We've been asked by fire brigades for something to send in where gas bottles are heating up and nobody should walk. I want a tracked rescue robot with an arm, steered by radio from at least 500 m. It drives up to a bottle or a drum, takes hold of it, carries it off and puts water on it. It has to lift 300 kg anywhere in its reach, and reach at least 2.7 m from the arm's first lifting joint to the middle of the grip. Bottles are about 230 mm across. Water comes from a normal hose with a Storz C52 coupling at 12 bar, and I want at least 300 l/min on the target, plus something to keep the robot itself cool. If a stop is pressed or the radio drops, everything stops and the load stays up.

It must go on a trailer and through yard gates: 2.4 m wide at most, 3.3 m long without the arm, under 6 t. It should do 3.5 km/h, climb 25 degrees, and stand mud, hose water and 45 °C air. Electrics are 400 V three-phase and 20 kW at most, made on board. Crews will swap the front bumper for other tools, so it has to come off by hand. A fitter must get at the machinery inside the hull in the field, without a crane and with the arm still on, through an opening of at least half a metre.

We build one this year, as a prototype. Keep materials and bought parts to about €350,000. We're a general engineering works: foundry, forge, plate and sheet shops, machining up to large sizes, gear cutting, heat treatment and painting, with printing and moulding firms nearby, and the usual suppliers of construction-machine, automation and fire-service parts.

The designer's answer:

## 300 kg at the end of a long arm

I set the reach at 1,245 (lower arm) + 955 (forearm) + 880 (wrist to grip) = 3,080 mm. The load alone makes 300 × 9.81 × 3.08 = 9.1 kNm at the shoulder. For the arm I allow 200 kg at 0.7 m, 280 kg at 1.6 m and 120 kg at 2.7 m, another 8.9 kNm. The shoulder therefore holds 18.0 kNm.

The other cases:

- **Climbing.** I estimate 4.5 t; adding up the pieces gives nearer 5.04 t, so I use that. 5,040 × 9.81 × sin 25° = 20.9 kN.
- **Tipping sideways.** The track's outer edge is 0.96 m from the middle. Taken at the lighter 4.5 t, the carrier's 3,900 kg hold 3,740 kgm against about 970 from load and arm.

## Choices that fix the layout

| Question | Taken | Rejected | Why |
|---|---|---|---|
| Arm drives | Servos, mostly with cycloidal reducers | Hydraulic cylinders | Over the elbow's 150° a crank's lever falls to cos 75° = 26% at the ends, so the cylinder grows fourfold |
| Pump access | Deck that tilts with the arm on it | Lift-off deck | Deck and arm weigh about 1,500 kg, which needs a crane |
| Lower arm's shape | Cranked sideways | Straight | Straight, the forearm would sit 224 mm off the slew axis, and 300 kg would add 0.66 kNm of twist |
| Lower arm's making | Welded plate | Steel casting | A long pattern for one arm works against the price |
| Hand | Three fingers, two of which swivel | Two jaws | Spread fingers centre a drum; side by side, two oppose the third on a bottle |

## What each axis needs and gets

Values are in kNm. "Steady" is the lower of motor torque and gear life; "limit" is the drive's torque setting.

| Axis | Needs, worst case | Steady | Limit |
|---|---|---|---|
| Slew, across a 25° slope | 7.6 | 5.9 | 11.9 |
| Shoulder | 18.0 | 12.6 | 20 |
| Elbow | 8.1 | 6.3 | 10 |
| Forearm roll, wrist bent square | 3.2 | 3.4 | 4.9 |
| Wrist bend | 3.2 | 1.8 | 3.5 |
| Hand roll, load 0.25 m off axis | 0.7 | 0.9 | 1.8 |

The shoulder's motor could give 30.5 Nm × 750 × 0.8 = 18.3 kNm steadily, so its gear sets the steady figure. Full load at full reach is a lift of seconds, after which the brakes hold. A second shoulder brake holds 40 Nm × 750 = 30 kNm.

The lower arm is an 8 mm box, 300 deep. At the hatch window near its foot, 20 kNm gives about 31 MPa. Even trebled at the window's corners that is 93 MPa against S355's 355, and the depth serves stiffness.

The wrist reducer's case is held by friction: 16 screws × 18 kN × 0.15 × 0.104 m = 4.5 kNm against 3.5. Two diamond pins clock it.

## Holding a bottle

A 40 mm cylinder at 160 bar gives each finger at least 20.1 kN × 0.042 m = 0.84 kNm. On a 230 mm bottle the lever is about 0.2 m, so a finger presses with 4.2 kN. Two faces at a friction of 0.5 hold 4.2 kN against 2.9 kN of weight. Wet, at about 0.3, they hold only 2.5 kN, or about 255 kg, so the fingers need steel lips, in place of their plastic tips, that catch a heavy drum under its top rim. Each of the three lips would carry 1 kN. The hand must hang over the drum for this, and with one 0.88 m tall it reaches about 2 m. The lips' shape and seat have to be worked out, and their hold tested. Spring-applied bolts lock the swivels, so the grip's twist stays off their gear teeth.

## Opening the pump bay

The deck hinges on two 50 mm pins at the rear. With the arm stretched out it needs 1.5 t × 9.81 × 1.087 m + 8.9 kNm = 25 kNm. Two 80 mm rams at 160 bar give 2 × 80.4 kN × 0.237 m = 38 kNm. They bottom at 20.2°, which lifts the front edge by about 600 mm. A steel prop then takes over from the oil.

With the engine dead, a hand pump must feed the rams through the same valves, which the batteries work. The rams take 2 × 50.3 cm² × 8.5 cm = 0.86 l, or 35 strokes of 25 cm³, at 160 × 25 / 38 = 105 bar. A check valve at the auxiliary pump's outlet must keep this oil from leaking back through that pump. The hand pump's place and its hose's way to the valves have to be worked out.

## Tracks and power

Two-speed hydraulic motors turn the sprockets. Pull is 2 × 3,600 Nm / 0.246 m = 29 kN steady and 41 kN peak. The front idler slides in a yoke on a grease cylinder with 40 mm of recoil.

A 60 kW diesel drives the pumps and a 20 kVA generator. All six axes at steady torque and speed put out 13.2 kW, which takes 16.5 kW at the motors' shafts, as the gears pass on 80%. With about a tenth lost in motors and drives they draw 18.3 kW. Cooler fan and cabinet air conditioner bring that to about 21 kW.

## Water and cables across turning joints

Water rises in 60.3 mm pipe, crosses the deck hinge in a hose, then passes four rotary unions to a nozzle in the palm. A branch below the jet valve feeds sprays on flanks and nose, which therefore run with the jet shut. The lowest point of the deck's and arm's water line drains itself when pressure is off.

Cables leave the sealed cabinets through split frames and cross the hull low behind the engine. They reach the arm in corrugated conduit, with a loop at deck, slew and shoulder. Leads to the slew motor and deck switches hang in loops that let the deck rise.

## Making one of each

With one robot, tooling has to earn its place. Only three pieces need patterns.

| Pieces | Material | Process | What it asks of the shape |
|---|---|---|---|
| Hull, deck, lower arm, track frames | S355 | Laser, some flame cutting, brake, welding | Flat plates; bearing seats bored after welding |
| Cabinets, fenders, hoods | S235 | Laser, brake, rolls | 3 to 5 mm sheet, straight folds |
| Column | Cast steel | Sand casting, milling | Drafted skirt from round foot to offset drum |
| Elbow housing | Ductile iron | Sand casting, boring | 12 mm walls; heavy flanges fed by risers |
| Wrist fork | Aluminium A356 | Sand casting, milling | One core, drafted cheeks |
| Forearm tube, wrist body | Aluminium 6061 | Turning, milling | Light where the lever is long |
| Roll and swivel gears | 16MnCr5 | Hobbing, case-hardening | Bores ground afterwards |
| Axles, pivot pins | 42CrMo4 | Turning | Axle journals hardened and ground |
| Water pipes | Stainless 304 | Bending | One plane where possible |
| Fingers | S355, NBR pads, PA12 tips | Cutting, rolling, printing | Pads and tips screw on |

Tracks, travel drives, reducers, servos, engine, pumps, valves, unions and cameras are catalogue parts.

## Building and servicing it

Weld and paint the hull, then fit wheels and tracks, tanks and power pack, and bodywork. The deck goes on with slew drive and column in place, followed by the cabinets. The arm is built from the shoulder outward, with the hand last. The input gears of shoulder and elbow are press fits and go on warm, to spare the servo bearings. The bumper hangs on three pins with linch pins.

## Check against the brief

The model below doesn't have pads that hold 300 kg wet, the fingers' steel lips, the deck's hand pump, the wrist's second brake, the limit switches of slew and elbow, or cabinet coolers for 45 °C, and must not be released without them.

| Target | Verdict |
|---|---|
| 300 kg anywhere in reach | Missed wet: the pads hold about 255 kg. Lips would help only with a drum within about 2 m, so pads with a wet friction of 1.1 × 2.94 / (2 × 4.2) = 0.39, which covers a start at 0.1 g, have to be found by trial. Dry, within the limits on estimated arm weights, and for short lifts only: shoulder and wrist bend keep about a tenth in hand, which that start uses up, so arm and hand must be weighed with the lips on. Steady work at full reach is about 120 kg: (12.6 − 8.9) / (9.81 × 3.08) |
| Reach 2.7 m | Met, 3.08 m |
| 230 mm bottles, drums | To be tested, above all with wet pads |
| 300 l/min from 12 bar, C52 | Estimated 335 l/min, to be tested; below the nozzle's rated 400 |
| Self-cooling | Sprays fitted; effect to be tested |
| Stop holds the load | Missed at the wrist. Brakes and check valves are fitted, their hold to be tested; the wrist's only brake sits ahead of its belt, so a broken belt leaves it unheld. A second spring brake, for at least 3.2 kNm / 225 = 14 Nm, belongs on the reducer's input shaft, under a deeper cover, with an encoder there that sets it when the belt breaks. Its mounting and its leads' way into the forearm have to be worked out |
| Width, length | Met, 2,138 of 2,400 mm and about 2,950 of 3,300 mm |
| Under 6 t | Met on estimates of 4.5 to 5.04 t; to be weighed |
| 3.5 km/h | Met, 260°/s × 0.246 m = 4.0 km/h |
| 25° climb | Met for pull, 29 kN against 22.1 kN with 300 kg in the hand; ground grip to be tested. Tipping is summed on level ground only, and must be worked out for the slope with the load held |
| 500 m radio | Met by rating, 1,000 m; a trial among walls and steel tanks must confirm it |
| Mud, hose water | Sealed cabinets and wheel seals; to be tested |
| 45 °C air | Missed so far: the drive cabinet's cooler may run up to 55 °C, but its 600 W hold at 35 °C, and the control cabinet is uncooled. The heat of both cabinets at 45 °C must be worked out, and coolers fitted to suit |
| 400 V, 20 kW | Missed with all six axes at steady torque and speed: about 21 kW, to which the draw of any further cabinet coolers must be added; all axes at their limits together would pass it further, and the 20 kVA generator gives 20 kW only at unity power factor. The controller must slow them together to stay under 20 kW and within the generator's 29 A |
| Bumper off by hand | Met by two people; tube, hoop and lugs weigh about 45 kg |
| Access 0.5 m, no crane | Met at the deck's front edge, about 0.6 m; at the sides, beside the pumps, it is under 0.4 m. The auxiliary pump must still run to lift the deck; with the engine dead this is missed until a hand pump feeds the rams |
| €350,000 | Not costed. Welded plate, three patterns and catalogue drives serve it, but materials and suppliers' prices must be added up before release |

Trade-offs I accept:

- With 300 kg in a level hand, far out or drawn in, the hand roll's bearing sees 300 × 9.81 × 0.615 m = 1.8 kNm plus the hand, close to its 2.4 kNm. That leaves 0.6 kNm for the hand's own weight and for jolts, to be checked once the hand is weighed. The controller holds the tracks to a creep with the load held so.
- The elbow's travel is limited by the controller, since its buffers do not meet within the range.
- The controller also keeps the lower arm off the deck wall at the right end of the slew. Limit switches that stop the drives must back it up here and at the elbow. This is missed so far: their places, and the angles of slew, shoulder and elbow at which they trip, have to be worked out.
- The hoop over the bumper wards off knocks of about 10 kN. Pushing is for the bumper's middle: at its ends the tube yields at 355 × 39,800 / 787 = 18 kN.

design.py (build123d, millimetres) builds the pieces and their assembly, and ends with product, the parts list, where each made piece names the folder of its shop programs. Its other words: bodies: what moves as one, the first standing still; joins: how the copies of a body hold; joints: a tree, each at 0 in the pose drawn; stops: copies that meet at the end of a range; loops: pins that close a linkage; couples: gears, screws, belts and cables; rolls: how it runs on the floor; cables: drawn only; order: each copy with the way it comes from, and how far; show: about six seconds of the product at work; along: threaded on before the wire is fixed; yearly: how many are made in a year; spec: the ratings, loads, sizes and flows of such a product; drives: what moves each axis; tools: tool points with their payload; tolerances: datums, sizes and fits that matter, by piece. Part 1 of 8:

FILE: design.py
"""A tracked firefighting and rescue robot with a six-axis arm, a three-finger hand and a nozzle in its palm."""

import functools
import math
from typing import NamedTuple

from build123d import *


X, Y, Z = Vector(1, 0, 0), Vector(0, 1, 0), Vector(0, 0, 1)
CUT, KEEP = Mode.SUBTRACT, Mode.INTERSECT
SIDES = (1, -1)  # the robot's left, then its right; it faces -y

# ======================================================================================================================
# Axes. Every link has a frame with x across, -y forward and z up when all its angles are 0.
# ======================================================================================================================
PIVOT = (1087, 1600)  # y, z of the deck's hinge
SHOULDER_Z = 1280
LOWER_ARM = 1245  # shoulder to elbow
FOREARM = 955  # elbow to wrist centre
NOZZLE = 780  # wrist centre to the nozzle's mouth
SLEW, LEAN, PITCH, ROLL, BEND, TWIST = 14, 37.5, 0, -108, -32, 181

COLUMN = Rot(0, 0, SLEW)
ARM = COLUMN * Pos(0, 0, SHOULDER_Z) * Rot(LEAN, 0, 0)
ELBOW = ARM * Pos(0, 0, LOWER_ARM) * Rot(PITCH - LEAN, 0, 0)
FORK = ELBOW * Pos(0, -FOREARM, 0) * Rot(0, ROLL, 0)
WRIST = FORK * Rot(BEND, 0, 0)
HAND = WRIST * Pos(0, -NOZZLE, 0) * Rot(0, TWIST, 0)  # y runs back from the nozzle's mouth
HERE = Location()

# ======================================================================================================================
# Drawing aids
# ======================================================================================================================


def path(corners, closed=False):
    """Edges through corners (u, v) or (u, v, radius)."""
    points, edges, ends = [Vector(*c[:2]) for c in corners], [], []
    for k, corner in enumerate(corners):
        at, arc = points[k], None
        start = end = at
        if len(corner) > 2 and corner[2]:
            back, on = (points[k - 1] - at).normalized(), (points[(k + 1) % len(points)] - at).normalized()
            half = math.acos(back.dot(on)) / 2
            start, end = (at + way * (corner[2] / math.tan(half)) for way in (back, on))
            arc = Edge.make_three_point_arc(start, at + (back + on).normalized() * (corner[2] / math.sin(half) - corner[2]), end)
        ends.append((start, arc, end))
    for (_, arc, end), (start, _, _) in zip(ends, ends[1:] + ends[:1] if closed else ends[1:]):
        edges += [arc] if arc else []
        edges += [Edge.make_line(end, start)] if (start - end).length > 1e-6 else []
    return edges


def outline(*corners):
    """A face through corners (u, v) or (u, v, radius)."""
    face = Face(Wire(path(corners, closed=True)))
    return face if face.normal_at().Z > 0 else Face(Wire(path(corners[::-1], closed=True)))


def rect(u0, v0, u1, v1, r=0):
    return outline((u0, v0, r), (u1, v0, r), (u1, v1, r), (u0, v1, r))


def square(side, r=0, at=(0, 0)):
    return rect(at[0] - side / 2, at[1] - side / 2, at[0] + side / 2, at[1] + side / 2, r)


def centred(size, r=0):
    return rect(-size[0] / 2, -size[1] / 2, size[0] / 2, size[1] / 2, r)


def disc(d, at=(0, 0)):
    return Face(Wire.make_circle(d / 2, Plane(origin=(*at, 0))))


def wrapped(*wheels):
    """The face inside a taut band round wheels (u, v, radius), given anticlockwise."""
    ways = []
    for (u0, v0, r0), (u1, v1, r1) in zip(wheels, wheels[1:] + wheels[:1]):
        ways.append(math.atan2(v1 - v0, u1 - u0) - math.acos((r0 - r1) / math.hypot(u1 - u0, v1 - v0)))
    rim = lambda wheel, a: Vector(wheel[0] + wheel[2] * math.cos(a), wheel[1] + wheel[2] * math.sin(a))
    edges = []
    for k, wheel in enumerate(wheels):
        a, b = ways[k - 1], ways[k]
        edges.append(Edge.make_three_point_arc(rim(wheel, a), rim(wheel, a + (b - a) % math.tau / 2), rim(wheel, b)))
        edges.append(Edge.make_line(rim(wheel, b), rim(wheels[(k + 1) % len(wheels)], b)))
    return Face(Wire(edges))


def slot(a, b, width):
    return wrapped((*a, width / 2), (*b, width / 2))


def beside(corners, by):
    """The corners of an open line moved to its left, with their radii following."""
    points, moved = [Vector(*c[:2]) for c in corners], []
    ways = [(b - a).normalized() for a, b in zip(points, points[1:])]
    for corner, at, before, after in zip(corners, points, ways[:1] + ways, ways + ways[-1:]):
        at = at + Z.cross(before + after) * (by / (1 + before.dot(after)))
        moved.append((at.X, at.Y, corner[2] - by * math.copysign(1, before.cross(after).Z)) if len(corner) > 2 else (at.X, at.Y))
    return moved


def strip(corners, t):
    """The section of a bent sheet: one face runs through the corners, and the metal lies t to their left."""
    return outline(*corners, *beside(corners, t)[::-1])


def folded(t, r, *panels):
    """A sheet bent from flat panels that share edges; their corners run anticlockwise on its outer face."""
    panels = [[Vector(*p) for p in panel] for panel in panels]
    normals = [sum((a.cross(b) for a, b in zip(p, p[1:] + p[:1])), Vector()).normalized() for p in panels]
    sides = [(i, k, a, b) for i, p in enumerate(panels) for k, (a, b) in enumerate(zip(p, p[1:] + p[:1]))]
    folds = [(i, k, j, m, (b - a).normalized()) for i, k, a, b in sides for j, m, c, d in sides if i < j and a == d and b == c]
    setback = {}
    for i, k, j, m, way in folds:
        setback[i, k] = setback[j, m] = (r + t) * math.tan(math.radians(normals[i].get_angle(normals[j])) / 2)
    flats = []
    for i, p in enumerate(panels):
        ways = [(b - a).normalized() for a, b in zip(p, p[1:] + p[:1])]
        turn = [ways[k - 1].cross(ways[k]).dot(normals[i]) for k in range(len(p))]
        flats.append([p[k] + (ways[k] * setback.get((i, (k - 1) % len(p)), 0) - ways[k - 1] * setback.get((i, k), 0)) / turn[k]
            for k in range(len(p))])
    solids = [Solid.extrude(Face(Wire.make_polygon(p)), n * -t) for p, n in zip(flats, normals)]
    for i, k, j, m, way in folds:
        a, b = flats[i][k], flats[i][(k + 1) % len(flats[i])]
        low, high = max(0, (flats[j][(m + 1) % len(flats[j])] - a).dot(way)), min((b - a).length, (flats[j][m] - a).dot(way))
        a, b, down = a + way * low, a + way * high, normals[i] * -1
        section = Face(Wire.make_polygon([a, b, b + down * t, a + down * t]))
        solids.append(Solid.revolve(section, normals[i].get_angle(normals[j]), Axis(a + down * (r + t), way)))
    return solids[0].fuse(*solids[1:], tol=1e-4).clean()


def on(axis, at):
    """The sketch plane across an axis: across x it takes (y, z), across y (x, z), across z (x, y)."""
    return {"x": Plane.YZ.offset(at), "y": Plane.XZ.offset(-at), "z": Plane.XY.offset(at)}[axis]


def slab(face, axis, start, end, mode=Mode.ADD, at=HERE):
    """Extrudes a face along an axis, from start to end."""
    way = (at * Location({"x": X, "y": Y, "z": Z}[axis])).position - at.position
    extrude(at * (on(axis, start) * face), amount=abs(end - start), dir=way * math.copysign(1, end - start), mode=mode)


def slabs(faces, axis, start, end, mode=Mode.ADD, at=HERE):
    way = {"x": X, "y": Y, "z": Z}[axis] * (end - start)
    add([at * Solid.extrude(on(axis, start) * face, way) for face in faces], mode=mode)


def spin(*corners, mode=Mode.ADD, at=HERE):
    """Revolves a profile of (radius, z) corners about z."""
    revolve(at * (Plane.XZ * outline(*corners)), Axis(at.position, Plane(at).z_dir), mode=mode)


def sleeve(outer, inner, start, end, lead=0.5, at=HERE):
    """A ring along z with its outer and inner edges chamfered."""
    a, b = inner / 2, outer / 2
    bore = [(a + lead, end), (a, end - lead), (a, start + lead), (a + lead, start)] if inner else [(0, end), (0, start)]
    spin((b - lead, start), (b, start + lead), (b, end - lead), (b - lead, end), *bore, at=at)


def polar(r, angle, centre=(0, 0)):
    return centre[0] + r * math.cos(math.radians(angle)), centre[1] + r * math.sin(math.radians(angle))


def circle(d, count, first=0, centre=(0, 0)):
    return [polar(d / 2, first + k * 360 / count, centre) for k in range(count)]


def grid(us, vs):
    return [(u, v) for v in vs for u in us]


def facing(point, way):
    """A place whose z points along way."""
    way = Vector(way).normalized()
    return Plane(point, x_dir=X - way * way.X if abs(way.X) < 0.9 else Y - way * way.Y, z_dir=way).location


def spots(axis, at, way, points):
    """Places at points of a sketch plane, their z along the axis (way 1) or against it (way -1)."""
    return [facing(on(axis, at).from_local_coords(p), {"x": X, "y": Y, "z": Z}[axis] * way) for p in points]


def along(a, b, distance, x=0):
    """A place on the line from a to b, both (y, z): its y runs along the line, and its z points to the line's left."""
    return Pos(x, *a[:2]) * Rot(math.degrees(math.atan2(b[1] - a[1], b[0] - a[0])), 0, 0) * Pos(0, distance, 0)


def within(frames, places):
    return [frame * place for frame in frames for place in places]


def both_sides(places):
    """Places on the left, then their mirror images on the right."""
    flip = lambda v: Vector(-v.X, v.Y, v.Z)
    return [*places, *(facing(flip(p.position), flip(Plane(p).z_dir)) for p in places)]


def pair(x0, x1):
    """The places of a piece drawn on the left between x0 and x1, and of its twin on the right."""
    return [HERE, Pos(-x0 - x1, 0, 0)]


def holes(d, places, depth, above=0):
    """Round holes from each place down its -z, and up from it."""
    add([at * Solid.make_cylinder(d / 2, depth + above, Plane((0, 0, -depth))) for at in places], mode=CUT)


def gallery(d, at, depth):
    """A drilled way that ends in the drill's point; from the place down its -z."""
    spin((0, 0), (d / 2, 0), (d / 2, -depth), (0, -depth - 0.3 * d), mode=CUT, at=at)


def seat(d, at, depth, lead=1):
    """A bore that a pilot, bearing or sleeve goes into, with its lead-in; from the place down its -z."""
    spin((0, 0), (d / 2 + lead, 0), (d / 2, -lead), (d / 2, -depth), (0, -depth), mode=CUT, at=at)


def gear_face(module, teeth, backlash):
    """A spur gear of 20 degrees, with the middle of a tooth on u."""
    pitch, involute = module * teeth / 2, lambda a: math.tan(a) - a
    base, root, tip = pitch * math.cos(math.radians(20)), pitch - 1.25 * module, pitch + module
    half = lambda r: (math.pi * module / 2 - backlash) / 2 / pitch + involute(math.radians(20)) - involute(math.acos(min(base / r, 1)))
    foot = root + 0.45 * module
    radii = [foot + (tip - foot) * k / 4 for k in range(5)]
    toe = half(foot) + 0.33 * module / root
    edges = []
    for k in range(teeth):
        at = lambda r, a: Vector(r * math.cos(a + k * math.tau / teeth), r * math.sin(a + k * math.tau / teeth))
        for way in (-1, 1):
            edges.append(Edge.make_three_point_arc(at(root, way * toe), at(root + 0.13 * module, way * (half(foot) + 0.1 * module / root)),
                at(foot, way * half(foot))))
            edges.append(Edge.make_three_point_arc(*(at(r, way * half(r)) for r in radii[::2])))
        edges.append(Edge.make_three_point_arc(at(tip, -half(tip)), at(tip, 0), at(tip, half(tip))))
        edges.append(Edge.make_line(at(root, toe), at(root, math.tau / teeth - toe)))
    return Face(Wire(edges))


# ======================================================================================================================
# Screws. A set has its places in the frame of the link that it sits on; the holes are cut from the same places.
# Those on reducers, bearings and running gear are class 12.9, the others 10.9, and all go in with threadlocker.
# ======================================================================================================================
SOCKET, HEX, BUTTON, SUNK, SET = "ISO4762", "ISO4017", "ISO7380", "ISO10642", "ISO4026"
HEAD_NAME = {SOCKET: "Socket", HEX: "Hexagon", BUTTON: "Button"}
DOWEL = "ISO 8735"  # hardened pins, m6, with a thread to draw them; a pin's place is its outer end
# A diamond pin's head is relieved along the x of its place, and bears on two lands across it: it clocks a piece that a spigot or a round pin centres
DIAMOND, DIAMOND_PLAY, DIAMOND_HEAD = "diamond", 0.15, {8: 12.5, 10: 20.5}  # how far the head is under size, and its length
# Its collar seats in a pocket under the joint's face, where the mating piece traps it
PIN_COLLAR, PIN_COLLAR_T, PIN_POCKET, PIN_POCKET_DEPTH = {8: 11, 10: 14}, 1.5, {8: 11.5, 10: 15}, 2
PITCH_OF = {3: 0.5, 4: 0.7, 5: 0.8, 6: 1, 8: 1.25, 10: 1.5, 12: 1.75, 16: 2, 19: 1, 20: 2.5, 22: 1.5, 24: 3, 36: 1.5, 42: 1.5}
CLEARANCE = {3: 3.4, 4: 4.5, 5: 5.5, 6: 6.6, 8: 9, 10: 11, 12: 13.5, 16: 17.5, 20: 22}
COUNTERBORE = {4: 8.5, 5: 10.5, 6: 11.5, 8: 15, 10: 18, 12: 20.5, 16: 26}
SOCKET_HEAD = {3: (5.5, 2.5), 4: (7, 3), 5: (8.5, 4), 6: (10, 5), 8: (13, 6), 10: (16, 8), 12: (18, 10), 16: (24, 14)}  # across, key
HEX_HEAD = {8: (13, 5.3), 10: (16, 6.4), 12: (18, 7.5), 16: (24, 10), 20: (30, 12.5)}  # over flats, high
BUTTON_HEAD = {5: (9.5, 2.75, 3), 6: (10.5, 3.3, 4), 8: (14, 4.4, 5)}  # across, high, key
SUNK_HEAD = {5: (11.2, 3), 6: (13.44, 4), 8: (17.92, 5), 10: (22.4, 6), 12: (26.88, 8)}  # across, key


class Screws(NamedTuple):
    standard: str
    d: int
    length: int
    places: list

    def seen_from(self, frame):
        return self._replace(places=[frame.inverse() * at for at in self.places])

    def on_frame(self, frame):
        return self._replace(places=[frame * at for at in self.places])


def cleared(screws):
    """Clearance holes, with the room that a sunk head takes."""
    holes(CLEARANCE[screws.d], screws.places, screws.length)
    if screws.standard == SUNK:
        head, d = SUNK_HEAD[screws.d][0] + 0.2, screws.d
        add([at * Solid.make_cone(d / 2, head / 2, (head - d) / 2, Plane((0, 0, (d - head) / 2))) for at in screws.places], mode=CUT)


def counterbored(screws, depth):
    cleared(screws)
    holes(COUNTERBORE[screws.d], screws.places, 0, depth)


def tapped(screws, further=0):
    """Threads, drilled four pitches past the screws' tips, or further to go right through."""
    holes(screws.d, screws.places, screws.length + math.ceil(4 * PITCH_OF[screws.d]) + further)


def reamed(dowels, further=2, above=2):
    """H7 holes, which run on past a pin's tip and past its outer end."""
    holes(dowels.d, dowels.places, dowels.length + further, above)


def diamonds(d, length, axis, at, bolt_circle, angles):
    """Diamond pins on a circle, each relieved toward its centre."""
    return Screws(DIAMOND, d, length, [spots(axis, at, 1, [polar(bolt_circle / 2, a)])[0] * Rot(0, 0, a) for a in angles])


def pocketed(pins, further=2):
    """H7 holes for the shanks of diamond pins, with pockets for their collars."""
    reamed(pins, further)
    floor = Pos(0, 0, -DIAMOND_HEAD[pins.d] - PIN_COLLAR_T)
    holes(PIN_POCKET[pins.d], [at * floor for at in pins.places], 0, PIN_POCKET_DEPTH)


def female(screws, start, end=None):
    """A bought unit's tapped holes, from start to end under the screws' heads."""
    end = end or screws.length + 2 * PITCH_OF[screws.d]
    point = lambda at, depth: tuple((at * Pos(0, 0, -depth)).position)
    return [{"male": False, "d": screws.d, "pitch": PITCH_OF[screws.d], "from": point(at, start), "to": point(at, end)} for at in screws.places]


def male(d, length, at=HERE):
    return [{"male": True, "d": d, "pitch": PITCH_OF[d], "from": tuple(at.position), "to": tuple((at * Pos(0, 0, -length)).position)}]


def hexagon(over_flats):
    return outline(*circle(over_flats / math.cos(math.pi / 6), 6))


@functools.cache
def screw_shape(standard, d, length):
    tip = [(0, -length), (d / 2 - 0.4, -length), (d / 2, 0.4 - length)]
    with BuildPart() as screw:
        if standard == SOCKET:
            head, key = SOCKET_HEAD[d]
            spin(*tip, (d / 2, 0), (head / 2, 0), (head / 2, 0.9 * d), (head / 2 - 0.1 * d, d), (0, d))
            slab(hexagon(key), "z", d / 2, d, CUT)
        elif standard == HEX:
            spin(*tip, (d / 2, 0), (0, 0))
            slab(hexagon(HEX_HEAD[d][0]), "z", 0, HEX_HEAD[d][1])
        elif standard == BUTTON:
            head, high, key = BUTTON_HEAD[d]
            spin(*tip, (d / 2, 0), (head / 2, 0), (head / 2, 0.2 * high), (0.4 * head, 0.65 * high), (0.22 * head, high), (0, high))
            slab(hexagon(key), "z", 0.3 * high, high, CUT)
        elif standard == DOWEL:
            sleeve(d + 0.02, 0, -length, 0, 0.08 * d)
            holes(0.5 * d, [HERE], 0.8 * d)
        elif standard == DIAMOND:
            shank, head, foot, lead = d / 2 + 0.01, (d - DIAMOND_PLAY) / 2, -DIAMOND_HEAD[d], 0.08 * d
            collar = [(shank, foot - PIN_COLLAR_T), (PIN_COLLAR[d] / 2, foot - PIN_COLLAR_T), (PIN_COLLAR[d] / 2, foot)]
            spin((0, -length), (shank - lead, -length), (shank, lead - length), *collar, (head, foot), (head, -lead), (head - lead, 0), (0, 0))
            slab(square(2 * d) - outline((0.4 * d, 0), (0, 0.64 * d), (-0.4 * d, 0), (0, -0.64 * d)), "z", foot, 0, CUT)
        elif standard == SET:
            spin(*tip, (d / 2, 0), (0, 0))
            slab(hexagon(d / 2), "z", -0.6 * d, 0, CUT)
        else:
            head, key = SUNK_HEAD[d]
            spin(*tip, (d / 2, (d - head) / 2), (head / 2, 0), (0, 0))
            slab(hexagon(key), "z", -0.35 * d, 0, CUT)
    return screw.part


def make_screw(screws):
    return screw_shape(screws.standard, screws.d, screws.length)


# ======================================================================================================================
# The list of pieces: each line below enters a piece with its body, its places and what it is made of
# ======================================================================================================================
STEEL, SHEET, ALLOY = "structural steel S355", "mild steel S235", "aluminium 6061-T6"
IRON, CAST_ALLOY, STAINLESS = "ductile iron", "aluminium A356", "stainless steel 304"
PIN_STEEL, GEAR_STEEL = "alloy steel 42CrMo4", "case-hardening steel 16MnCr5"
RED, WHITE, BLACK, GREY = "#f0320f paint", "#f2f2ee paint", "#1b1c1e paint", "#6e7378 paint"
PIECES, PLACES, SETS, BODIES, FASTENERS = {}, {}, {}, {"hull": []}, {}


def enter(name, body, places, entry, piece=None):
    """body: one for all copies, or a list that the copies are shared out among. A name that is entered again gets more copies.
    piece: the standard part that they are listed as, where several sets take the same one."""
    places, bodies, piece = places if isinstance(places, list) else [places], body if isinstance(body, list) else [body], piece or name
    earlier = PLACES.get(piece, [])
    PIECES[piece], PLACES[piece] = entry, earlier + places
    for k in range(len(places)):
        for listed in (BODIES.setdefault(bodies[k * len(bodies) // len(places)], []), SETS.setdefault(name, [])):
            listed.append(f"{piece}-{len(earlier) + k + 1}")


def made(name, body, places, material, finish, **more):
    enter(name, body, places, {"folder": name.lower().replace(" ", "_"), "material": material, "finish": finish, **more})


def bought(name, body, places, what, finish, grams, material="steel", **more):
    enter(name, body, places, {"bought": what, "material": material, "finish": finish, "grams": grams, **more})


def fasten(name, body, screws, frames=HERE, mirrored=False, finish="zinc steel", shared=False):
    places = within(frames if isinstance(frames, list) else [frames], both_sides(screws.places) if mirrored else screws.places)
    size = f"M{screws.d}x{screws.length}"
    piece = f"{HEAD_NAME[screws.standard]} screw {size}" if shared else name
    enter(name, body, places, {"bought": f"{screws.standard} {size}", "finish": finish}, piece)
    FASTENERS[piece] = screws


def dowel(name, body, pins, frames=HERE, piece=None):
    places = within(frames if isinstance(frames, list) else [frames], pins.places)
    size = f"{pins.d} x {pins.length}"
    what = f"hardened dowel pin {DOWEL} {size}" if pins.standard == DOWEL else f"hardened diamond locating pin {size} with collar, shank m6, head {pins.d - DIAMOND_PLAY:g}"
    enter(name, body, places, {"bought": what, "material": "steel", "finish": "steel", "grams": round(0.0057 * pins.d**2 * pins.length)}, piece)
    FASTENERS[piece or name] = pins


def copies(name, shape):
    return [at * shape for at in PLACES[name]]


# ======================================================================================================================
# Bought drive units, each in the sizes that the joints take
# ======================================================================================================================
class Servo(NamedTuple):
    """An AC servo with brake and multi-turn encoder. Its flange face is z = 0, and its shaft points to +z."""

    frame: int
    length: int
    spigot: int
    bolt_circle: int
    screw: int
    shaft: int
    shaft_length: int
    flange: int = 16

    def screws(self, length):
        return Screws(SOCKET, self.screw, length, spots("z", -self.flange, -1, circle(self.bolt_circle, 4, 45)))


def make_servo_case(s):
    stator, brake = -0.62 * s.length, -0.84 * s.length
    with BuildPart() as case:
        slab(square(s.frame, 0.1 * s.frame), "z", -s.flange, 0)
        sleeve(s.spigot - 0.05, 0, -1, 4)
        slab(square(0.96 * s.frame) & Rot(0, 0, 45) * square(s.bolt_circle - 2.4 * s.screw), "z", stator, -s.flange)
        sleeve(0.85 * s.frame, 0, brake, stator + 3, 3)  # the brake
        sleeve(0.55 * s.frame, 0, -s.length, brake + 3, 3)  # the encoder
        slabs([rect(u - 9, 0, u + 9, 0.42 * s.frame, 3) for u in (-12, 12)], "z", 5 - s.length, brake)  # keyed sockets for power and signals
        cleared(s.screws(30))
        holes(0.5 * s.frame + 2, [Pos(0, 0, -s.flange - 4)], -stator - s.flange - 8)
        holes(s.shaft + 0.1, [Pos(0, 0, 4)], 4 - brake)
    return case.part


def key_of(shaft):
    """Width and height over the shaft of a DIN 6885 key."""
    return {12: (4, 1.5), 24: (8, 3), 35: (10, 3)}[shaft]


def keyed(shaft, play=0.0, tight=0.0):
    width, height = key_of(shaft)
    return disc(shaft - tight if tight else shaft + play) + rect(0, -(width + play) / 2, shaft / 2 + height + 4 * play, (width + play) / 2)


def make_servo_rotor(s, end_screw=None):
    with BuildPart() as rotor:
        sleeve(s.shaft, 0, 2 - 0.84 * s.length, s.shaft_length)
        sleeve(0.5 * s.frame, 0, 4.2 - 0.62 * s.length, -s.flange - 4.2)
        slab(keyed(s.shaft), "z", 8, s.shaft_length - 3)
        if end_screw:
            tapped(end_screw)
    return rotor.part


class Reducer(NamedTuple):
    """A cycloidal reducer with an input gear stage, angular-contact main bearings and a lip seal, packed with grease. Its output face is z = 0."""

    length: int
    case: int
    output: int
    flange: int
    flange_z: tuple
    pilot: int  # the case's diameter behind its flange
    bore: int
    room: int = 32  # for the input gears


# What the gears bear, in kNm: for 6000 h at 15 rpm, in starting and stopping, and for a moment, as when a brake falls in or a track bumps
GEAR_RATINGS = {"slew": (7, 17.5, 35), "shoulder": (8, 20, 40), "elbow": (4, 10, 20), "roll": (2.5, 3.75, 7.5), "bend": (1.4, 3.5, 7)}


def rating(axis):
    return "{} kNm for 6000 h, {} kNm starting and stopping, {} kNm momentary".format(*GEAR_RATINGS[axis])


def reducer_case(r):
    low, high = r.flange_z
    front, rear, inner = r.case / 2 - 0.03, r.pilot / 2 - 0.03, min(r.pilot / 2 - 32, r.output / 2)
    spin((r.output / 2 + 0.1, -6), (front - 1, -6), (front, -7), (front, high), (r.flange / 2, high), (r.flange / 2, low), (rear, low),
        (rear, 1 - r.length),
         (rear - 1, -r.length), (inner, -r.length), (inner, r.room - r.length - 0.2), (r.output / 2 + 0.1, r.room - r.length - 0.2),
         (r.output / 2 + 0.1, -30.2),
         (r.output / 2 + 4.1, -30.2), (r.output / 2 + 4.1, -17.8), (r.output / 2 + 0.1, -17.8))


def reducer_output(r):
    rim, back = r.output / 2, r.room - r.length
    spin((r.bore / 2, 0), (rim - 1, 0), (rim, -1), (rim, -18), (rim + 4, -18), (rim + 4, -30), (rim, -30), (rim, back), (r.bore / 2, back))


def make_input_gear(r, s, reach=0, end_screw=None):
    """The gear that comes with the reducer, keyed on the servo's shaft; z = 0 is the servo's face.
    With an end screw it slides on by hand, and the screw clamps the floor of its bore on the shaft's end."""
    top = MOTOR_PLATE_T + r.room - 0.3
    with BuildPart() as gear:
        sleeve(s.shaft + 27, 0, 6, top)
        if reach:
            sleeve(r.bore - 1, 0, top - 1, top + reach)
        if end_screw:
            slab(keyed(s.shaft, 0.02), "z", 6, s.shaft_length, CUT)
            counterbored(end_screw, top - s.shaft_length)
        else:
            slab(keyed(s.shaft, 0.02, tight=0.015), "z", 6, s.shaft_length + 1, CUT)
    return gear.part


MOTOR_PLATE_D, MOTOR_PLATE_T = 276, 20
MOTOR_SPIGOT = (232, 5)  # h6 in the reducer's H7 recess: it sets the input gear in its mesh
MOTOR_PLATE_SCREWS = Screws(SOCKET, 8, 25, spots("z", 9, -1, [polar(124, a + b) for a in (0, 90, 180, 270) for b in (-15, 15)]))
SLEW_SERVO = Servo(190, 200, 180, 215, 12, 35, 45)
SHOULDER_SERVO = Servo(190, 238, 180, 215, 12, 35, 45)
ELBOW_SERVO = Servo(190, 210, 180, 215, 12, 35, 45)
BIG_SERVO_SCREWS = SLEW_SERVO.screws(30)


def make_motor_plate():
    """Carries the shoulder's or the elbow's servo and shuts the reducer on flange sealant; z = 0 is the servo's face."""
    with BuildPart() as plate:
        sleeve(MOTOR_PLATE_D - 1, SHOULDER_SERVO.spigot - 2, 0, MOTOR_PLATE_T, 1)
        sleeve(MOTOR_SPIGOT[0] - 0.03, SHOULDER_SERVO.spigot - 2, MOTOR_PLATE_T - 3, MOTOR_PLATE_T + MOTOR_SPIGOT[1], 1)
        seat(SHOULDER_SERVO.spigot, Rot(180, 0, 0), MOTOR_PLATE_T + MOTOR_SPIGOT[1])
        tapped(BIG_SERVO_SCREWS, MOTOR_SPIGOT[1])
        counterbored(MOTOR_PLATE_SCREWS, 9)
    return plate.part


def motor_recess(at):
    """What a reducer's case has for the motor plate; at is the servo's face."""
    holes(MOTOR_SPIGOT[0], [at * Pos(0, 0, MOTOR_PLATE_T)], 0, MOTOR_SPIGOT[1] + 1)
    tapped(MOTOR_PLATE_SCREWS.on_frame(at))


# A rotary union for the water: its flange bears on z = 0, its sleeve and stem point to -z, and the stem ends in M42 x 1.5
UNION_D, UNION_STEM, UNION_BORE = 66, 42, 34
UNION_FLOAT = 1  # its seal rings follow the stem so far off the sleeve's axis, so the union is no bearing
UNION_SCREWS = Screws(SOCKET, 6, 20, spots("z", 8, 1, circle(84, 4, 45)))
# The stem is drawn tight against its shoulder, with threadlocker, by a key through the sleeve's end; an O-ring in the shoulder seals it
STEM_SHOULDER, STEM_KEYS = (56, 6), (19, 30)  # across, thick; keys for a shut and an open end
PORT_SEAL, BASE_SEAL = 44, 65  # the bores of 3 mm O-rings
O_RING = {"bought": f"O-ring {PORT_SEAL} x 3, EPDM", "material": "rubber EPDM", "finish": "black rubber", "grams": 1}
UNION_INLET = (20, 36)  # where the water comes in at the end: a stub with M42 x 1.5
STEM_WINDOW = (20, 32)  # wide, long: four round the stem keep a side port open at every angle


class Union(NamedTuple):
    sleeve: int
    shoulder: int  # from the flange to the face that the stem seals on
    thread: int
    port: int = 0  # how far down its side the water comes in; 0 if it comes in at the end


def make_union_sleeve(u):
    with BuildPart() as part:
        sleeve(100, 0, 0, 8)
        sleeve(UNION_D - 0.1, 0, -u.sleeve, UNION_INLET[0], 1)
        if not u.port:
            sleeve(UNION_STEM, 0, 0, UNION_INLET[1], 1)
        holes(UNION_STEM + 2 * UNION_FLOAT, [Pos(0, 0, 12)], u.sleeve + 12)
        holes(UNION_STEM + 10 + 2 * UNION_FLOAT, [Pos(0, 0, 12.2)], 8.4)
        for z in (-6, 2 - u.sleeve):  # the seal rings
            slab(disc(UNION_D - 10) - disc(UNION_STEM + 0.1), "z", z, z + 4)
        holes(26 if u.port else UNION_BORE + 1, [Pos(0, 0, 12)], 0, 40)
        if u.port:
            holes(UNION_BORE, spots("y", 0, 1, [(0, -u.port)]), 40, 40)
        cleared(UNION_SCREWS)
    return part.part


def make_union_stem(u):
    across, thick = STEM_SHOULDER
    with BuildPart() as stem:
        sleeve(UNION_STEM, 0, -u.shoulder - u.thread, 12)
        sleeve(UNION_STEM + 10, 0, 4, 12)
        sleeve(across, 0, -u.shoulder, thick - u.shoulder)
        slab(disc(PORT_SEAL + 7) - disc(PORT_SEAL - 0.5), "z", -u.shoulder, 2.4 - u.shoulder, CUT)
        holes(UNION_BORE, [Pos(0, 0, -8 if u.port else 0)], u.shoulder + u.thread)
        slab(hexagon(STEM_KEYS[not u.port]), "z", 0, 12, CUT)
        if u.port:
            wide, long = STEM_WINDOW
            for axis in "xy":
                slab(slot(*((0, way * (long - wide) / 2 - u.port) for way in SIDES), wide), axis, -UNION_STEM, UNION_STEM, CUT)
    return stem.part


def enter_union(joint, fixed, turning, at, u):
    what = (f"rotary union DN32 for water, 16 bar, floating seals for {UNION_FLOAT} mm of offset, O-rings on its sleeve, "
        f"stem {u.shoulder + u.thread} with M42 x 1.5, sealing shoulder and hexagon socket")
    inlet = {} if u.port else {"threads": male(UNION_STEM, UNION_INLET[1] - UNION_INLET[0], Pos(0, 0, UNION_INLET[1]))}
    bought(f"{joint} union sleeve", fixed, at, what, "stainless steel", 600 + 18 * u.sleeve, STAINLESS, **inlet)
    bought(f"{joint} union stem", turning, at, what, "stainless steel", 200 + 3 * u.shoulder, STAINLESS,
        threads=male(UNION_STEM, u.thread, Pos(0, 0, -u.shoulder)))
    enter("Stem seal", turning, at * Pos(0, 0, -u.shoulder) * Rot(180, 0, 0), O_RING, "Port seal")
    fasten("Union screw", fixed, UNION_SCREWS, at, shared=True)


def enter_servo(joint, body, at, what, grams, turn=0, **rotor):
    """turn: where the shaft's key stands."""
    what = f"AC servo motor 400 V {what}, with 24 V spring brake and multi-turn encoder"
    bought(f"{joint} servo", body, at, what, BLACK, round(0.75 * grams))
    bought(f"{joint} rotor", f"{joint.lower()} rotor", at * Rot(0, 0, turn), what, "steel", round(0.25 * grams), **rotor)


def make_flanged_pin(d, length):
    """A pin that two screws in its head keep in; the head bears on z = 0."""
    with BuildPart() as pin:
        r = d / 2 - 0.03
        spin((0, -length), (r - 1.5, -length), (r, 2 - length), (r, 0), (d / 2 + 22, 0), (d / 2 + 22, PIN_HEAD - 1), (d / 2 + 21, PIN_HEAD),
            (0, PIN_HEAD))
        cleared(pin_screws(d))
    return pin.part


PIN_HEAD = 6


def pin_screws(d):
    return Screws(BUTTON, 8, 16, spots("z", PIN_HEAD, 1, circle(d + 24, 2)))


def make_wrapped_bush(bore, outer, length, lead=0.3):
    with BuildPart() as bush:
        sleeve(outer, bore + 0.04, 0, length, lead)
    return bush.part


def cylinder_eye(d, pin, width, x, neck):
    slab(disc(d, (x, 0)) + rect(x, -0.4 * d, x + neck, 0.4 * d), "y", -width / 2, width / 2)
    holes(pin + 0.1, spots("y", 0, 1, [(x, 0)]), width, width)


class Ram(NamedTuple):
    """A double-acting cylinder along x, its rear pin along y at the origin and its ports toward +z."""

    bore: int
    rod: int
    stroke: int
    closed: int
    tube: int
    pin: int
    eye: int
    width: int
    neck: int
    base: int
    piston: int
    stop_tube: int = 0  # takes up the rest of the barrel, and ends the stroke


def make_ram_barrel(r):
    front, tail = r.closed - r.neck - 12, r.neck + r.base
    with BuildPart() as barrel:
        sleeve(r.tube, 0, r.neck, front, 2, facing((0, 0, 0), X))
        for x in ram_ports(r):  # each port has its pilot-operated check valve
            slab(disc(r.tube / 2.4, (x, 0)), "z", 0, r.tube / 2 + 10)
        slab(disc(r.bore), "x", tail, tail + r.piston + r.stroke, CUT)
        slab(disc(r.rod + 6), "x", tail, ram_ports(r)[1], CUT)
        slab(disc(r.rod + 0.1), "x", tail, front, CUT)
        cylinder_eye(r.eye, r.pin, r.width, 0, r.neck + 2)
    return barrel.part


def ram_ports(r):
    return r.neck + r.base + 4, r.neck + r.base + r.piston + r.stroke + r.stop_tube


def make_ram_rod(r):
    tail = r.neck + r.base
    with BuildPart() as rod:
        slab(disc(r.bore - 0.1), "x", tail, tail + r.piston)
        slab(disc(r.rod), "x", tail, r.closed - r.neck + 2)
        cylinder_eye(r.eye, r.pin, r.width, r.closed, -r.neck)
    return rod.part


def make_camera():
    """A sealed bullet camera on its swivel foot, which ends in an M8 stud; it looks along -y."""
    with BuildPart() as camera:
        spin((0, -8), (4, -8), (4, 0), (30, 0), (30, 6), (12, 14), (7, 18), (7, 30), (11, 34), (11, 44), (6, 48), (6, CAMERA_Z - 20),
            (0, CAMERA_Z - 20))
        spin((0, -45), (24, -45, 8), (27, -30), (27, 75), (24, 75), (24, 66), (12, 66), (10, 70), (0, 71), at=facing((0, 0, CAMERA_Z), -Y))
    return camera.part


CAMERA_Z = 80
CAMERA = dict(what="bullet camera IP67, 24 V 4 W, on a swivel foot", finish="chrome", grams=600, material="aluminium", threads=male(8, 8))

# ======================================================================================================================
# Catalogue parts
# ======================================================================================================================
SHAFT_SEAL_D = 50  # shaft diameter
SHAFT_SEAL_OD = 72  # outer diameter, of the housing's bore
SHAFT_SEAL_W = 14  # width


def make_shaft_seal():
    """A cassette seal; z = 0 faces the mud. Behind a labyrinth, two dust lips and an oil lip run in grease on the seal's own sleeve, so that
    nothing wears the axle."""
    r, rim, w = SHAFT_SEAL_D / 2, SHAFT_SEAL_OD / 2, SHAFT_SEAL_W
    lips = [corner for z in (7.5, 4.5) for corner in ((r + 4, z + 1), (r + 1.6, z), (r + 4, z - 1))]
    ribs = [corner for z in (11, 7, 3) for corner in ((r + 0.1, z + 1.5), (r - 0.25, z + 0.5), (r - 0.25, z - 0.5), (r + 0.1, z - 1.5))]
    with BuildPart() as seal:
        spin((rim - 1.5, 0), (rim, 0), (rim, w - 1), (rim - 1, w), (r + 0.5, w), *ribs, (r + 0.1, 0), (rim - 2, 0), (rim - 2, 1.5),
            (r + 1.5, 1.5), (r + 1.5, 11), (r + 4, 10), *lips, (r + 4, 2), (rim - 1.5, 2))
    return seal.part


WELD_ON_HINGE_L = 60  # length
WELD_ON_HINGE_D = 12  # barrel diameter
WELD_ON_HINGE_PIN = 7  # pin diameter
WELD_ON_HINGE_LIFT = 22  # height that the door lifts to come off
WELD_ON_HINGE_RING = 1  # thickness of the brass ring between the halves


def hinge_barrel(side):
    """Half a barrel with its rounded end; side -1 is the lower half."""
    long = (WELD_ON_HINGE_L - WELD_ON_HINGE_RING) / 2
    with BuildPart() as half:
        with Locations(Location((0, side * (WELD_ON_HINGE_L - long) / 2, WELD_ON_HINGE_D / 2), (90, 0, 0))):
            Cylinder(WELD_ON_HINGE_D / 2, long)
        fillet(half.edges().filter_by(GeomType.CIRCLE).sort_by(lambda e: side * e.center().Y)[-1], WELD_ON_HINGE_D * 0.36)
    return half.part


def make_weld_on_hinge_lower_half():
    with BuildPart() as half:
        add(hinge_barrel(-1))
        with Locations(Location((0, (WELD_ON_HINGE_LIFT - WELD_ON_HINGE_RING) / 2, WELD_ON_HINGE_D / 2), (90, 0, 0))):
            Cylinder(WELD_ON_HINGE_PIN / 2, WELD_ON_HINGE_LIFT + WELD_ON_HINGE_RING)
        chamfer(half.edges().filter_by(GeomType.CIRCLE).sort_by(Axis.Y)[-1], WELD_ON_HINGE_PIN * 0.15)
    return half.part


def make_weld_on_hinge_upper_half():
    with BuildPart() as half:
        add(hinge_barrel(1))
        with Locations(Location((0, WELD_ON_HINGE_LIFT / 2, WELD_ON_HINGE_D / 2), (90, 0, 0))):
            Cylinder(WELD_ON_HINGE_PIN / 2 + 0.1, WELD_ON_HINGE_LIFT + 2, mode=Mode.SUBTRACT)
    return half.part


def make_weld_on_hinge_ring():
    with BuildPart() as ring:
        with Locations(Location((0, 0, WELD_ON_HINGE_D / 2), (90, 0, 0))):
            Cylinder(WELD_ON_HINGE_D / 2, WELD_ON_HINGE_RING - 0.04)
            Cylinder(WELD_ON_HINGE_PIN / 2 + 0.1, WELD_ON_HINGE_RING, mode=Mode.SUBTRACT)
    return ring.part


EMERGENCY_STOP_D = 22  # threaded body in the hole
EMERGENCY_STOP_COLLAR = 29.5  # collar diameter
EMERGENCY_STOP_COLLAR_H = 11  # collar height
EMERGENCY_STOP_HEAD = 40  # mushroom head diameter
EMERGENCY_STOP_HEAD_H = 19  # head height
EMERGENCY_STOP_RISE = 39  # head's top above the panel
EMERGENCY_STOP_TRAVEL = 5  # travel to the latch
EMERGENCY_STOP_PANEL = 2  # panel thickness that it is drawn for
EMERGENCY_STOP_MAX_PANEL = 5  # thickest panel
EMERGENCY_STOP_NUT = 29  # fixing ring diameter
EMERGENCY_STOP_NUT_H = 6  # fixing ring height
EMERGENCY_STOP_DEEP = 47  # depth behind the panel's front
EMERGENCY_STOP_BLOCK_W = 10  # width of one contact block
EMERGENCY_STOP_BLOCK_L = 38  # length of the contact blocks
EMERGENCY_STOP_BLOCKS = 2  # contact blocks side by side
EMERGENCY_STOP_SCREW = 5.5  # head of a terminal screw, turned from behind


def make_emergency_stop_body():
    with BuildPart() as body:
        Cylinder(EMERGENCY_STOP_COLLAR / 2, EMERGENCY_STOP_COLLAR_H, align=(Align.CENTER, Align.CENTER, Align.MIN))
        fillet(body.edges().group_by(Axis.Z)[-1], 1.2)
        Cylinder(EMERGENCY_STOP_D / 2, EMERGENCY_STOP_MAX_PANEL + EMERGENCY_STOP_NUT_H + 2, rotation=(180, 0, 0),
            align=(Align.CENTER, Align.CENTER, Align.MIN))
        with Locations((0, 0, EMERGENCY_STOP_COLLAR_H)):
            Cylinder(0.41 * EMERGENCY_STOP_D + 0.15, 2 * EMERGENCY_STOP_TRAVEL + 2, mode=Mode.SUBTRACT)  # the head's stem slides here
    return body.part

def make_emergency_stop_head():
    with BuildPart() as head:
        with Locations((0, 0, EMERGENCY_STOP_RISE - EMERGENCY_STOP_HEAD_H / 2)):
            Cylinder(EMERGENCY_STOP_HEAD / 2, EMERGENCY_STOP_HEAD_H)
        fillet(head.edges().group_by(Axis.Z)[-1], 0.5 * EMERGENCY_STOP_HEAD_H)
        fillet(head.edges().group_by(Axis.Z)[0], 1.5)
        with Locations((0, 0, EMERGENCY_STOP_COLLAR_H - 0.8)):
            Cylinder(0.41 * EMERGENCY_STOP_D, EMERGENCY_STOP_RISE - EMERGENCY_STOP_COLLAR_H - 2, align=(Align.CENTER, Align.CENTER, Align.MIN))
        with BuildSketch(Plane.XY.offset(EMERGENCY_STOP_RISE)):  # arrows that show the way to turn
            for a in (0, 120, 240):
                SlotArc(CenterArc((0, 0), 0.19 * EMERGENCY_STOP_HEAD, a, 60), 0.035 * EMERGENCY_STOP_HEAD)
                with Locations(Location((0.19 * EMERGENCY_STOP_HEAD * math.cos(math.radians(a)),
                    0.19 * EMERGENCY_STOP_HEAD * math.sin(math.radians(a)), 0), (0, 0, a + 30))):
                    RegularPolygon(0.07 * EMERGENCY_STOP_HEAD, 3)
        extrude(amount=-0.7, mode=Mode.SUBTRACT)
    return head.part


def make_emergency_stop_nut():
    with BuildPart() as nut:
        with Locations((0, 0, -EMERGENCY_STOP_PANEL - EMERGENCY_STOP_NUT_H / 2)):
            Cylinder(EMERGENCY_STOP_NUT / 2, EMERGENCY_STOP_NUT_H)
            with PolarLocations(EMERGENCY_STOP_NUT / 2, 12):
                Cylinder(0.05 * EMERGENCY_STOP_NUT, EMERGENCY_STOP_NUT_H, mode=Mode.SUBTRACT)
            Cylinder(EMERGENCY_STOP_D / 2, EMERGENCY_STOP_NUT_H, mode=Mode.SUBTRACT)
    return nut.part


def make_emergency_stop_contacts():
    top = -EMERGENCY_STOP_MAX_PANEL - EMERGENCY_STOP_NUT_H - 2
    with BuildPart() as contacts:
        with Locations((0, 0, top - 3)):
            Box(EMERGENCY_STOP_COLLAR, EMERGENCY_STOP_COLLAR, 6)  # coupling on the body's end
        fillet(contacts.edges().filter_by(Axis.Z), 2)
        with Locations((0, 0, (top - 6 - EMERGENCY_STOP_DEEP) / 2)):
            with GridLocations(EMERGENCY_STOP_BLOCK_W, 0, EMERGENCY_STOP_BLOCKS, 1):
                Box(EMERGENCY_STOP_BLOCK_W - 0.3, EMERGENCY_STOP_BLOCK_L, EMERGENCY_STOP_DEEP + top - 6)
        with GridLocations(EMERGENCY_STOP_BLOCK_W, EMERGENCY_STOP_BLOCK_L, EMERGENCY_STOP_BLOCKS, 2):
            with Locations((0, 0, 8 - EMERGENCY_STOP_DEEP)):
                Box(4.5, 12, 4.5, mode=Mode.SUBTRACT)  # the wire goes in at the block's end
        with GridLocations(EMERGENCY_STOP_BLOCK_W, EMERGENCY_STOP_BLOCK_L - 10, EMERGENCY_STOP_BLOCKS, 2):
            with Locations((0, 0, -EMERGENCY_STOP_DEEP)):
                Cylinder(EMERGENCY_STOP_SCREW / 2 + 0.5, 6, mode=Mode.SUBTRACT)
            with Locations((0, 0, 2.2 - EMERGENCY_STOP_DEEP)):
                Cylinder(EMERGENCY_STOP_SCREW / 2, 2.4)  # terminal screw, sunk
            with Locations((0, 0, 1 - EMERGENCY_STOP_DEEP)):
                Box(EMERGENCY_STOP_SCREW, 1, 1.6, mode=Mode.SUBTRACT)
    return contacts.part


EXTERNAL_CIRCLIP_T = 1.2  # ring thickness
EXTERNAL_CIRCLIP_LUG = 4  # height of the lugs, across the ring
EXTERNAL_CIRCLIP_B = 2.6  # ring's width opposite the gap
EXTERNAL_CIRCLIP_HOLE = 2  # plier holes
EXTERNAL_CIRCLIP_WIDE = 4  # width of a lug, along the ring
EXTERNAL_CIRCLIP_GROOVE = 19  # groove diameter
EXTERNAL_CIRCLIP_GAP = 3.6  # gap between the lugs, fitted


def make_circlip():
    inner = EXTERNAL_CIRCLIP_GROOVE / 2  # it sits on the groove's floor
    across = EXTERNAL_CIRCLIP_GAP / 2 + EXTERNAL_CIRCLIP_WIDE / 2  # from the middle to a plier hole
    with BuildPart() as ring:
        with BuildSketch() as flat:
            with Locations((0, 0.2 * EXTERNAL_CIRCLIP_B)):
                Circle(inner + 0.8 * EXTERNAL_CIRCLIP_B)  # off centre: the ring thins towards its lugs
            with Locations((-across, -0.6 * inner), (across, -0.6 * inner)):
                Rectangle(EXTERNAL_CIRCLIP_WIDE, inner + EXTERNAL_CIRCLIP_LUG, align=(Align.CENTER, Align.MAX))
            Circle(inner + EXTERNAL_CIRCLIP_LUG, mode=Mode.INTERSECT)
            Circle(inner, mode=Mode.SUBTRACT)
            Rectangle(EXTERNAL_CIRCLIP_GAP, inner + 2 * EXTERNAL_CIRCLIP_LUG, align=(Align.CENTER, Align.MAX), mode=Mode.SUBTRACT)
            fillet(flat.vertices(), 0.15 * EXTERNAL_CIRCLIP_B)
            down = math.sqrt((inner + EXTERNAL_CIRCLIP_LUG - EXTERNAL_CIRCLIP_HOLE) ** 2 - across**2)
            with Locations((-across, -down), (across, -down)):
                Circle(EXTERNAL_CIRCLIP_HOLE / 2, mode=Mode.SUBTRACT)  # for the pliers
        extrude(amount=EXTERNAL_CIRCLIP_T)
    return ring.part


LARGE_WASHER_HOLE = 13  # hole
LARGE_WASHER_D = 37  # outer diameter
LARGE_WASHER_T = 3  # thickness


def make_large_washer():
    with BuildPart() as washer:
        Cylinder(LARGE_WASHER_D / 2, LARGE_WASHER_T, align=(Align.CENTER, Align.CENTER, Align.MIN))
        fillet(washer.edges().filter_by(GeomType.CIRCLE).sort_by(Axis.Z)[-1], 0.2 * LARGE_WASHER_T)  # the punch rolls one edge over
        Hole(LARGE_WASHER_HOLE / 2)
    return washer.part


LINCH_PIN_D = 6  # pin diameter
LINCH_PIN_L = 42  # length under the head
LINCH_PIN_HEAD = 10.5  # head diameter
LINCH_PIN_TALL = 9  # head height
LINCH_PIN_RING = 48  # ring, outside diameter
LINCH_PIN_WIRE = 3.4  # ring wire


def make_linch_pin():
    with BuildPart() as pin:
        with Locations((0, 0, LINCH_PIN_TALL / 2)):
            Cylinder(LINCH_PIN_HEAD / 2, LINCH_PIN_TALL)
        fillet(pin.edges().filter_by(GeomType.CIRCLE).sort_by(Axis.Z)[-1], 0.25 * LINCH_PIN_HEAD)
        with Locations((0, 0, -LINCH_PIN_L / 2)):
            Cylinder(LINCH_PIN_D / 2, LINCH_PIN_L)
        chamfer(pin.edges().filter_by(GeomType.CIRCLE).sort_by(Axis.Z)[0], 0.6 * LINCH_PIN_D, 0.25 * LINCH_PIN_D)  # the tapered tip
        with Locations(Location((0, 0, LINCH_PIN_TALL / 2), (0, 90, 0))):
            Cylinder(LINCH_PIN_WIRE / 2 + 0.15, LINCH_PIN_HEAD + 1, mode=Mode.SUBTRACT)  # the ring's ends turn in this hole
    return pin.part


def make_linch_ring():
    r = (LINCH_PIN_RING - LINCH_PIN_WIRE) / 2
    out = (LINCH_PIN_HEAD + LINCH_PIN_WIRE) / 2
    down = math.sqrt(r * r - out * out)  # from the hole to the ring's middle
    lean = math.asin((LINCH_PIN_D + LINCH_PIN_WIRE + 0.1) / 2 / (down + r))  # closed, the ring rests on the pin's side
    with BuildPart() as ring:
        with BuildLine(Plane.XZ) as wire:  # the two ends are bent straight into the head
            Line((0.5, 0), (out, 0))
            ThreePointArc((out, 0), (0, -down - r), (-out, 0))
            Line((-out, 0), (-0.5, 0))
            fillet([v for v in wire.vertices() if abs(v.X) > 1], 1.5 * LINCH_PIN_WIRE)
        with BuildSketch(Plane((0.5, 0, 0), z_dir=(1, 0, 0))):
            Circle(LINCH_PIN_WIRE / 2)
        sweep(path=wire.wires()[0])
    return Pos(0, 0, LINCH_PIN_TALL / 2) * Rot(math.degrees(lean), 0, 0) * ring.part


# ======================================================================================================================
# Hull: a welded tub whose sides rise at the rear into the engine bay
# ======================================================================================================================
HULL_X, HULL_T = 440, 10
INSIDE_X = HULL_X - HULL_T
FLOOR_Z, SILL_Z = 240, 930
NOSE_Y, NOSE_Z, BROW_Y = -720, 445, -610
TAIL = [(1450, FLOOR_Z), (1625, 440)]
BAY = [(600, SILL_Z), (760, 1610), (1230, 1655), (1510, 1550)]
BROW = along((NOSE_Y, NOSE_Z), (BROW_Y, SILL_Z), 0)  # the sloping front wall: y runs up it, z points forward
PIVOT_PIN, PIVOT_EAR_R = 50, 72
EAR_X = (566, 582)
SHEET_T, GRILLE_T = 3, 4

GRILLE = along(BAY[3], TAIL[1], 0)
GRILLE_LENGTH = round(math.dist(BAY[3], TAIL[1])) - 12
RAILS = [along(BAY[2], BAY[3], 240), GRILLE * Pos(0, 50, 0), GRILLE * Pos(0, GRILLE_LENGTH - 50, 0)]
RAIL_XS = (-400, -130, 130, 400)
# they leave room to lift the engine
TABS = [at * Pos(x, 0, 0) for x in RAIL_XS[::-3] for at in (along(BAY[0], BAY[1], 80), along(BAY[0], BAY[1], 600), along(BAY[1], BAY[2], 240))]
BAY_SCREWS = Screws(BUTTON, 8, 16, within(RAILS, [Pos(x, 0, 0) for x in RAIL_XS]) + TABS)

BEARER_X, BEARER, BEARER_WALL, BEARER_Y = 260, 100, 12, (400, 1400)
MOUNT_Z, MOUNT_H, MOUNT_YS = FLOOR_Z + HULL_T + BEARER, 50, (450, 840, 1300)
TANK = (45, -600, 385, -335, 490)  # x0, y0, x1, y1, height
TANK_SCREWS = Screws(HEX, 10, 16, spots("z", FLOOR_Z + HULL_T + 4, 1, grid((TANK[0] - 22, TANK[2] + 22), (TANK[1] + 50, TANK[3] - 50))))
BATTERY = (175, 350, 190)  # DIN size L5
BATTERY_AT = (310, -40)
TRAY_T = 15
STRAP_SCREWS = Screws(HEX, 8, 16, spots("z", TRAY_T + 3, 1, [(0, way * 205) for way in SIDES]))
VALVE_AT, FILTER_AT = (220, 520), (600, 830)
VALVE_SCREWS = Screws(SOCKET, 10, 90, spots("x", INSIDE_X - 80, -1, [(VALVE_AT[0] + u, VALVE_AT[1]) for u in (-75, 75)]))
FILTER_SCREWS = Screws(SOCKET, 8, 20, spots("x", INSIDE_X - 10, -1, [(FILTER_AT[0] + u, FILTER_AT[1] + 55) for u in (-35, 35)]))
# The cooler hangs on rubber in a duct, which runs from side to side and up to the grille, so that no hot air finds back to the fan
COOLER_X, COOLER_Y, COOLER_Z, COOLER_EAR = 372, (1440, 1520), (620, 1280), (415, 5)
COOLER_MOUNT, COOLER_DUCT_T, COOLER_DUCT_Z, COOLER_WINDOW = (30, 15), 6, (598, 1302), (690, 610)
COOLER_DUCT_Y = COOLER_Y[0] - COOLER_MOUNT[1]
COOLER_SCREWS = Screws(HEX, 8, 12, spots("y", COOLER_Y[0] + COOLER_EAR[1], 1, [(396, z) for z in (680, 1220)]))
COOLER_MOUNTS = [at * Pos(0, 0, COOLER_DUCT_Y - at.position.Y) for at in both_sides(COOLER_SCREWS.places)]

SPROCKET = (777, 557)
SPACER_YS, SPACER_Z, SPACER = (-380, 380), 325, 140  # box tubes between hull and track frame
FENDER_LINE = [(-674, 542), (1064, 987)]
FENDER_FLANGE = along(*FENDER_LINE, 640)
FENDER_SCREWS = Screws(HEX, 10, 16, within([FENDER_FLANGE], spots("x", HULL_X + 4, 1, [(y, 38) for y in range(-560, 561, 280)])))
SPRAY_X, SPRAY_FEED = HULL_X + 18, (300, 875)
SPRAY_LINE = [(215, 868), (-570, 765), (-580, 995)]
SPRAY_CLAMPS = [along(SPRAY_LINE[0], SPRAY_LINE[1], s, HULL_X) for s in (120, 590)] + [along(SPRAY_LINE[1], SPRAY_LINE[2], 120, HULL_X)]
SPRAY_SCREWS = Screws(SOCKET, 6, 45, within(SPRAY_CLAMPS, spots("x", 2 * (SPRAY_X - HULL_X), 1, [(0, -17), (0, 17)])))
RISER_X, RISER_Y, RISER_D = -495, 1400, 60.3
RISER_CLAMP_ZS = (700, 1350)
RISER_SCREWS = Screws(SOCKET, 8, 120, spots("x", -2 * RISER_X - HULL_X, 1, grid((RISER_Y - 39, RISER_Y + 39), RISER_CLAMP_ZS)))
CABINET_X = (590, 942)
POSTS = [(1200, 1440), (1470, 1480), (1170, 990), (1520, 900)]  # that carry a cabinet
LOOM_HOLE, LOOM_D = (1290, 900), 120
EARTH_BOLTS = both_sides([facing((INSIDE_X, 1180, 760), -X)])
MOTOR_HOLE, GAITER_T = 250, 4
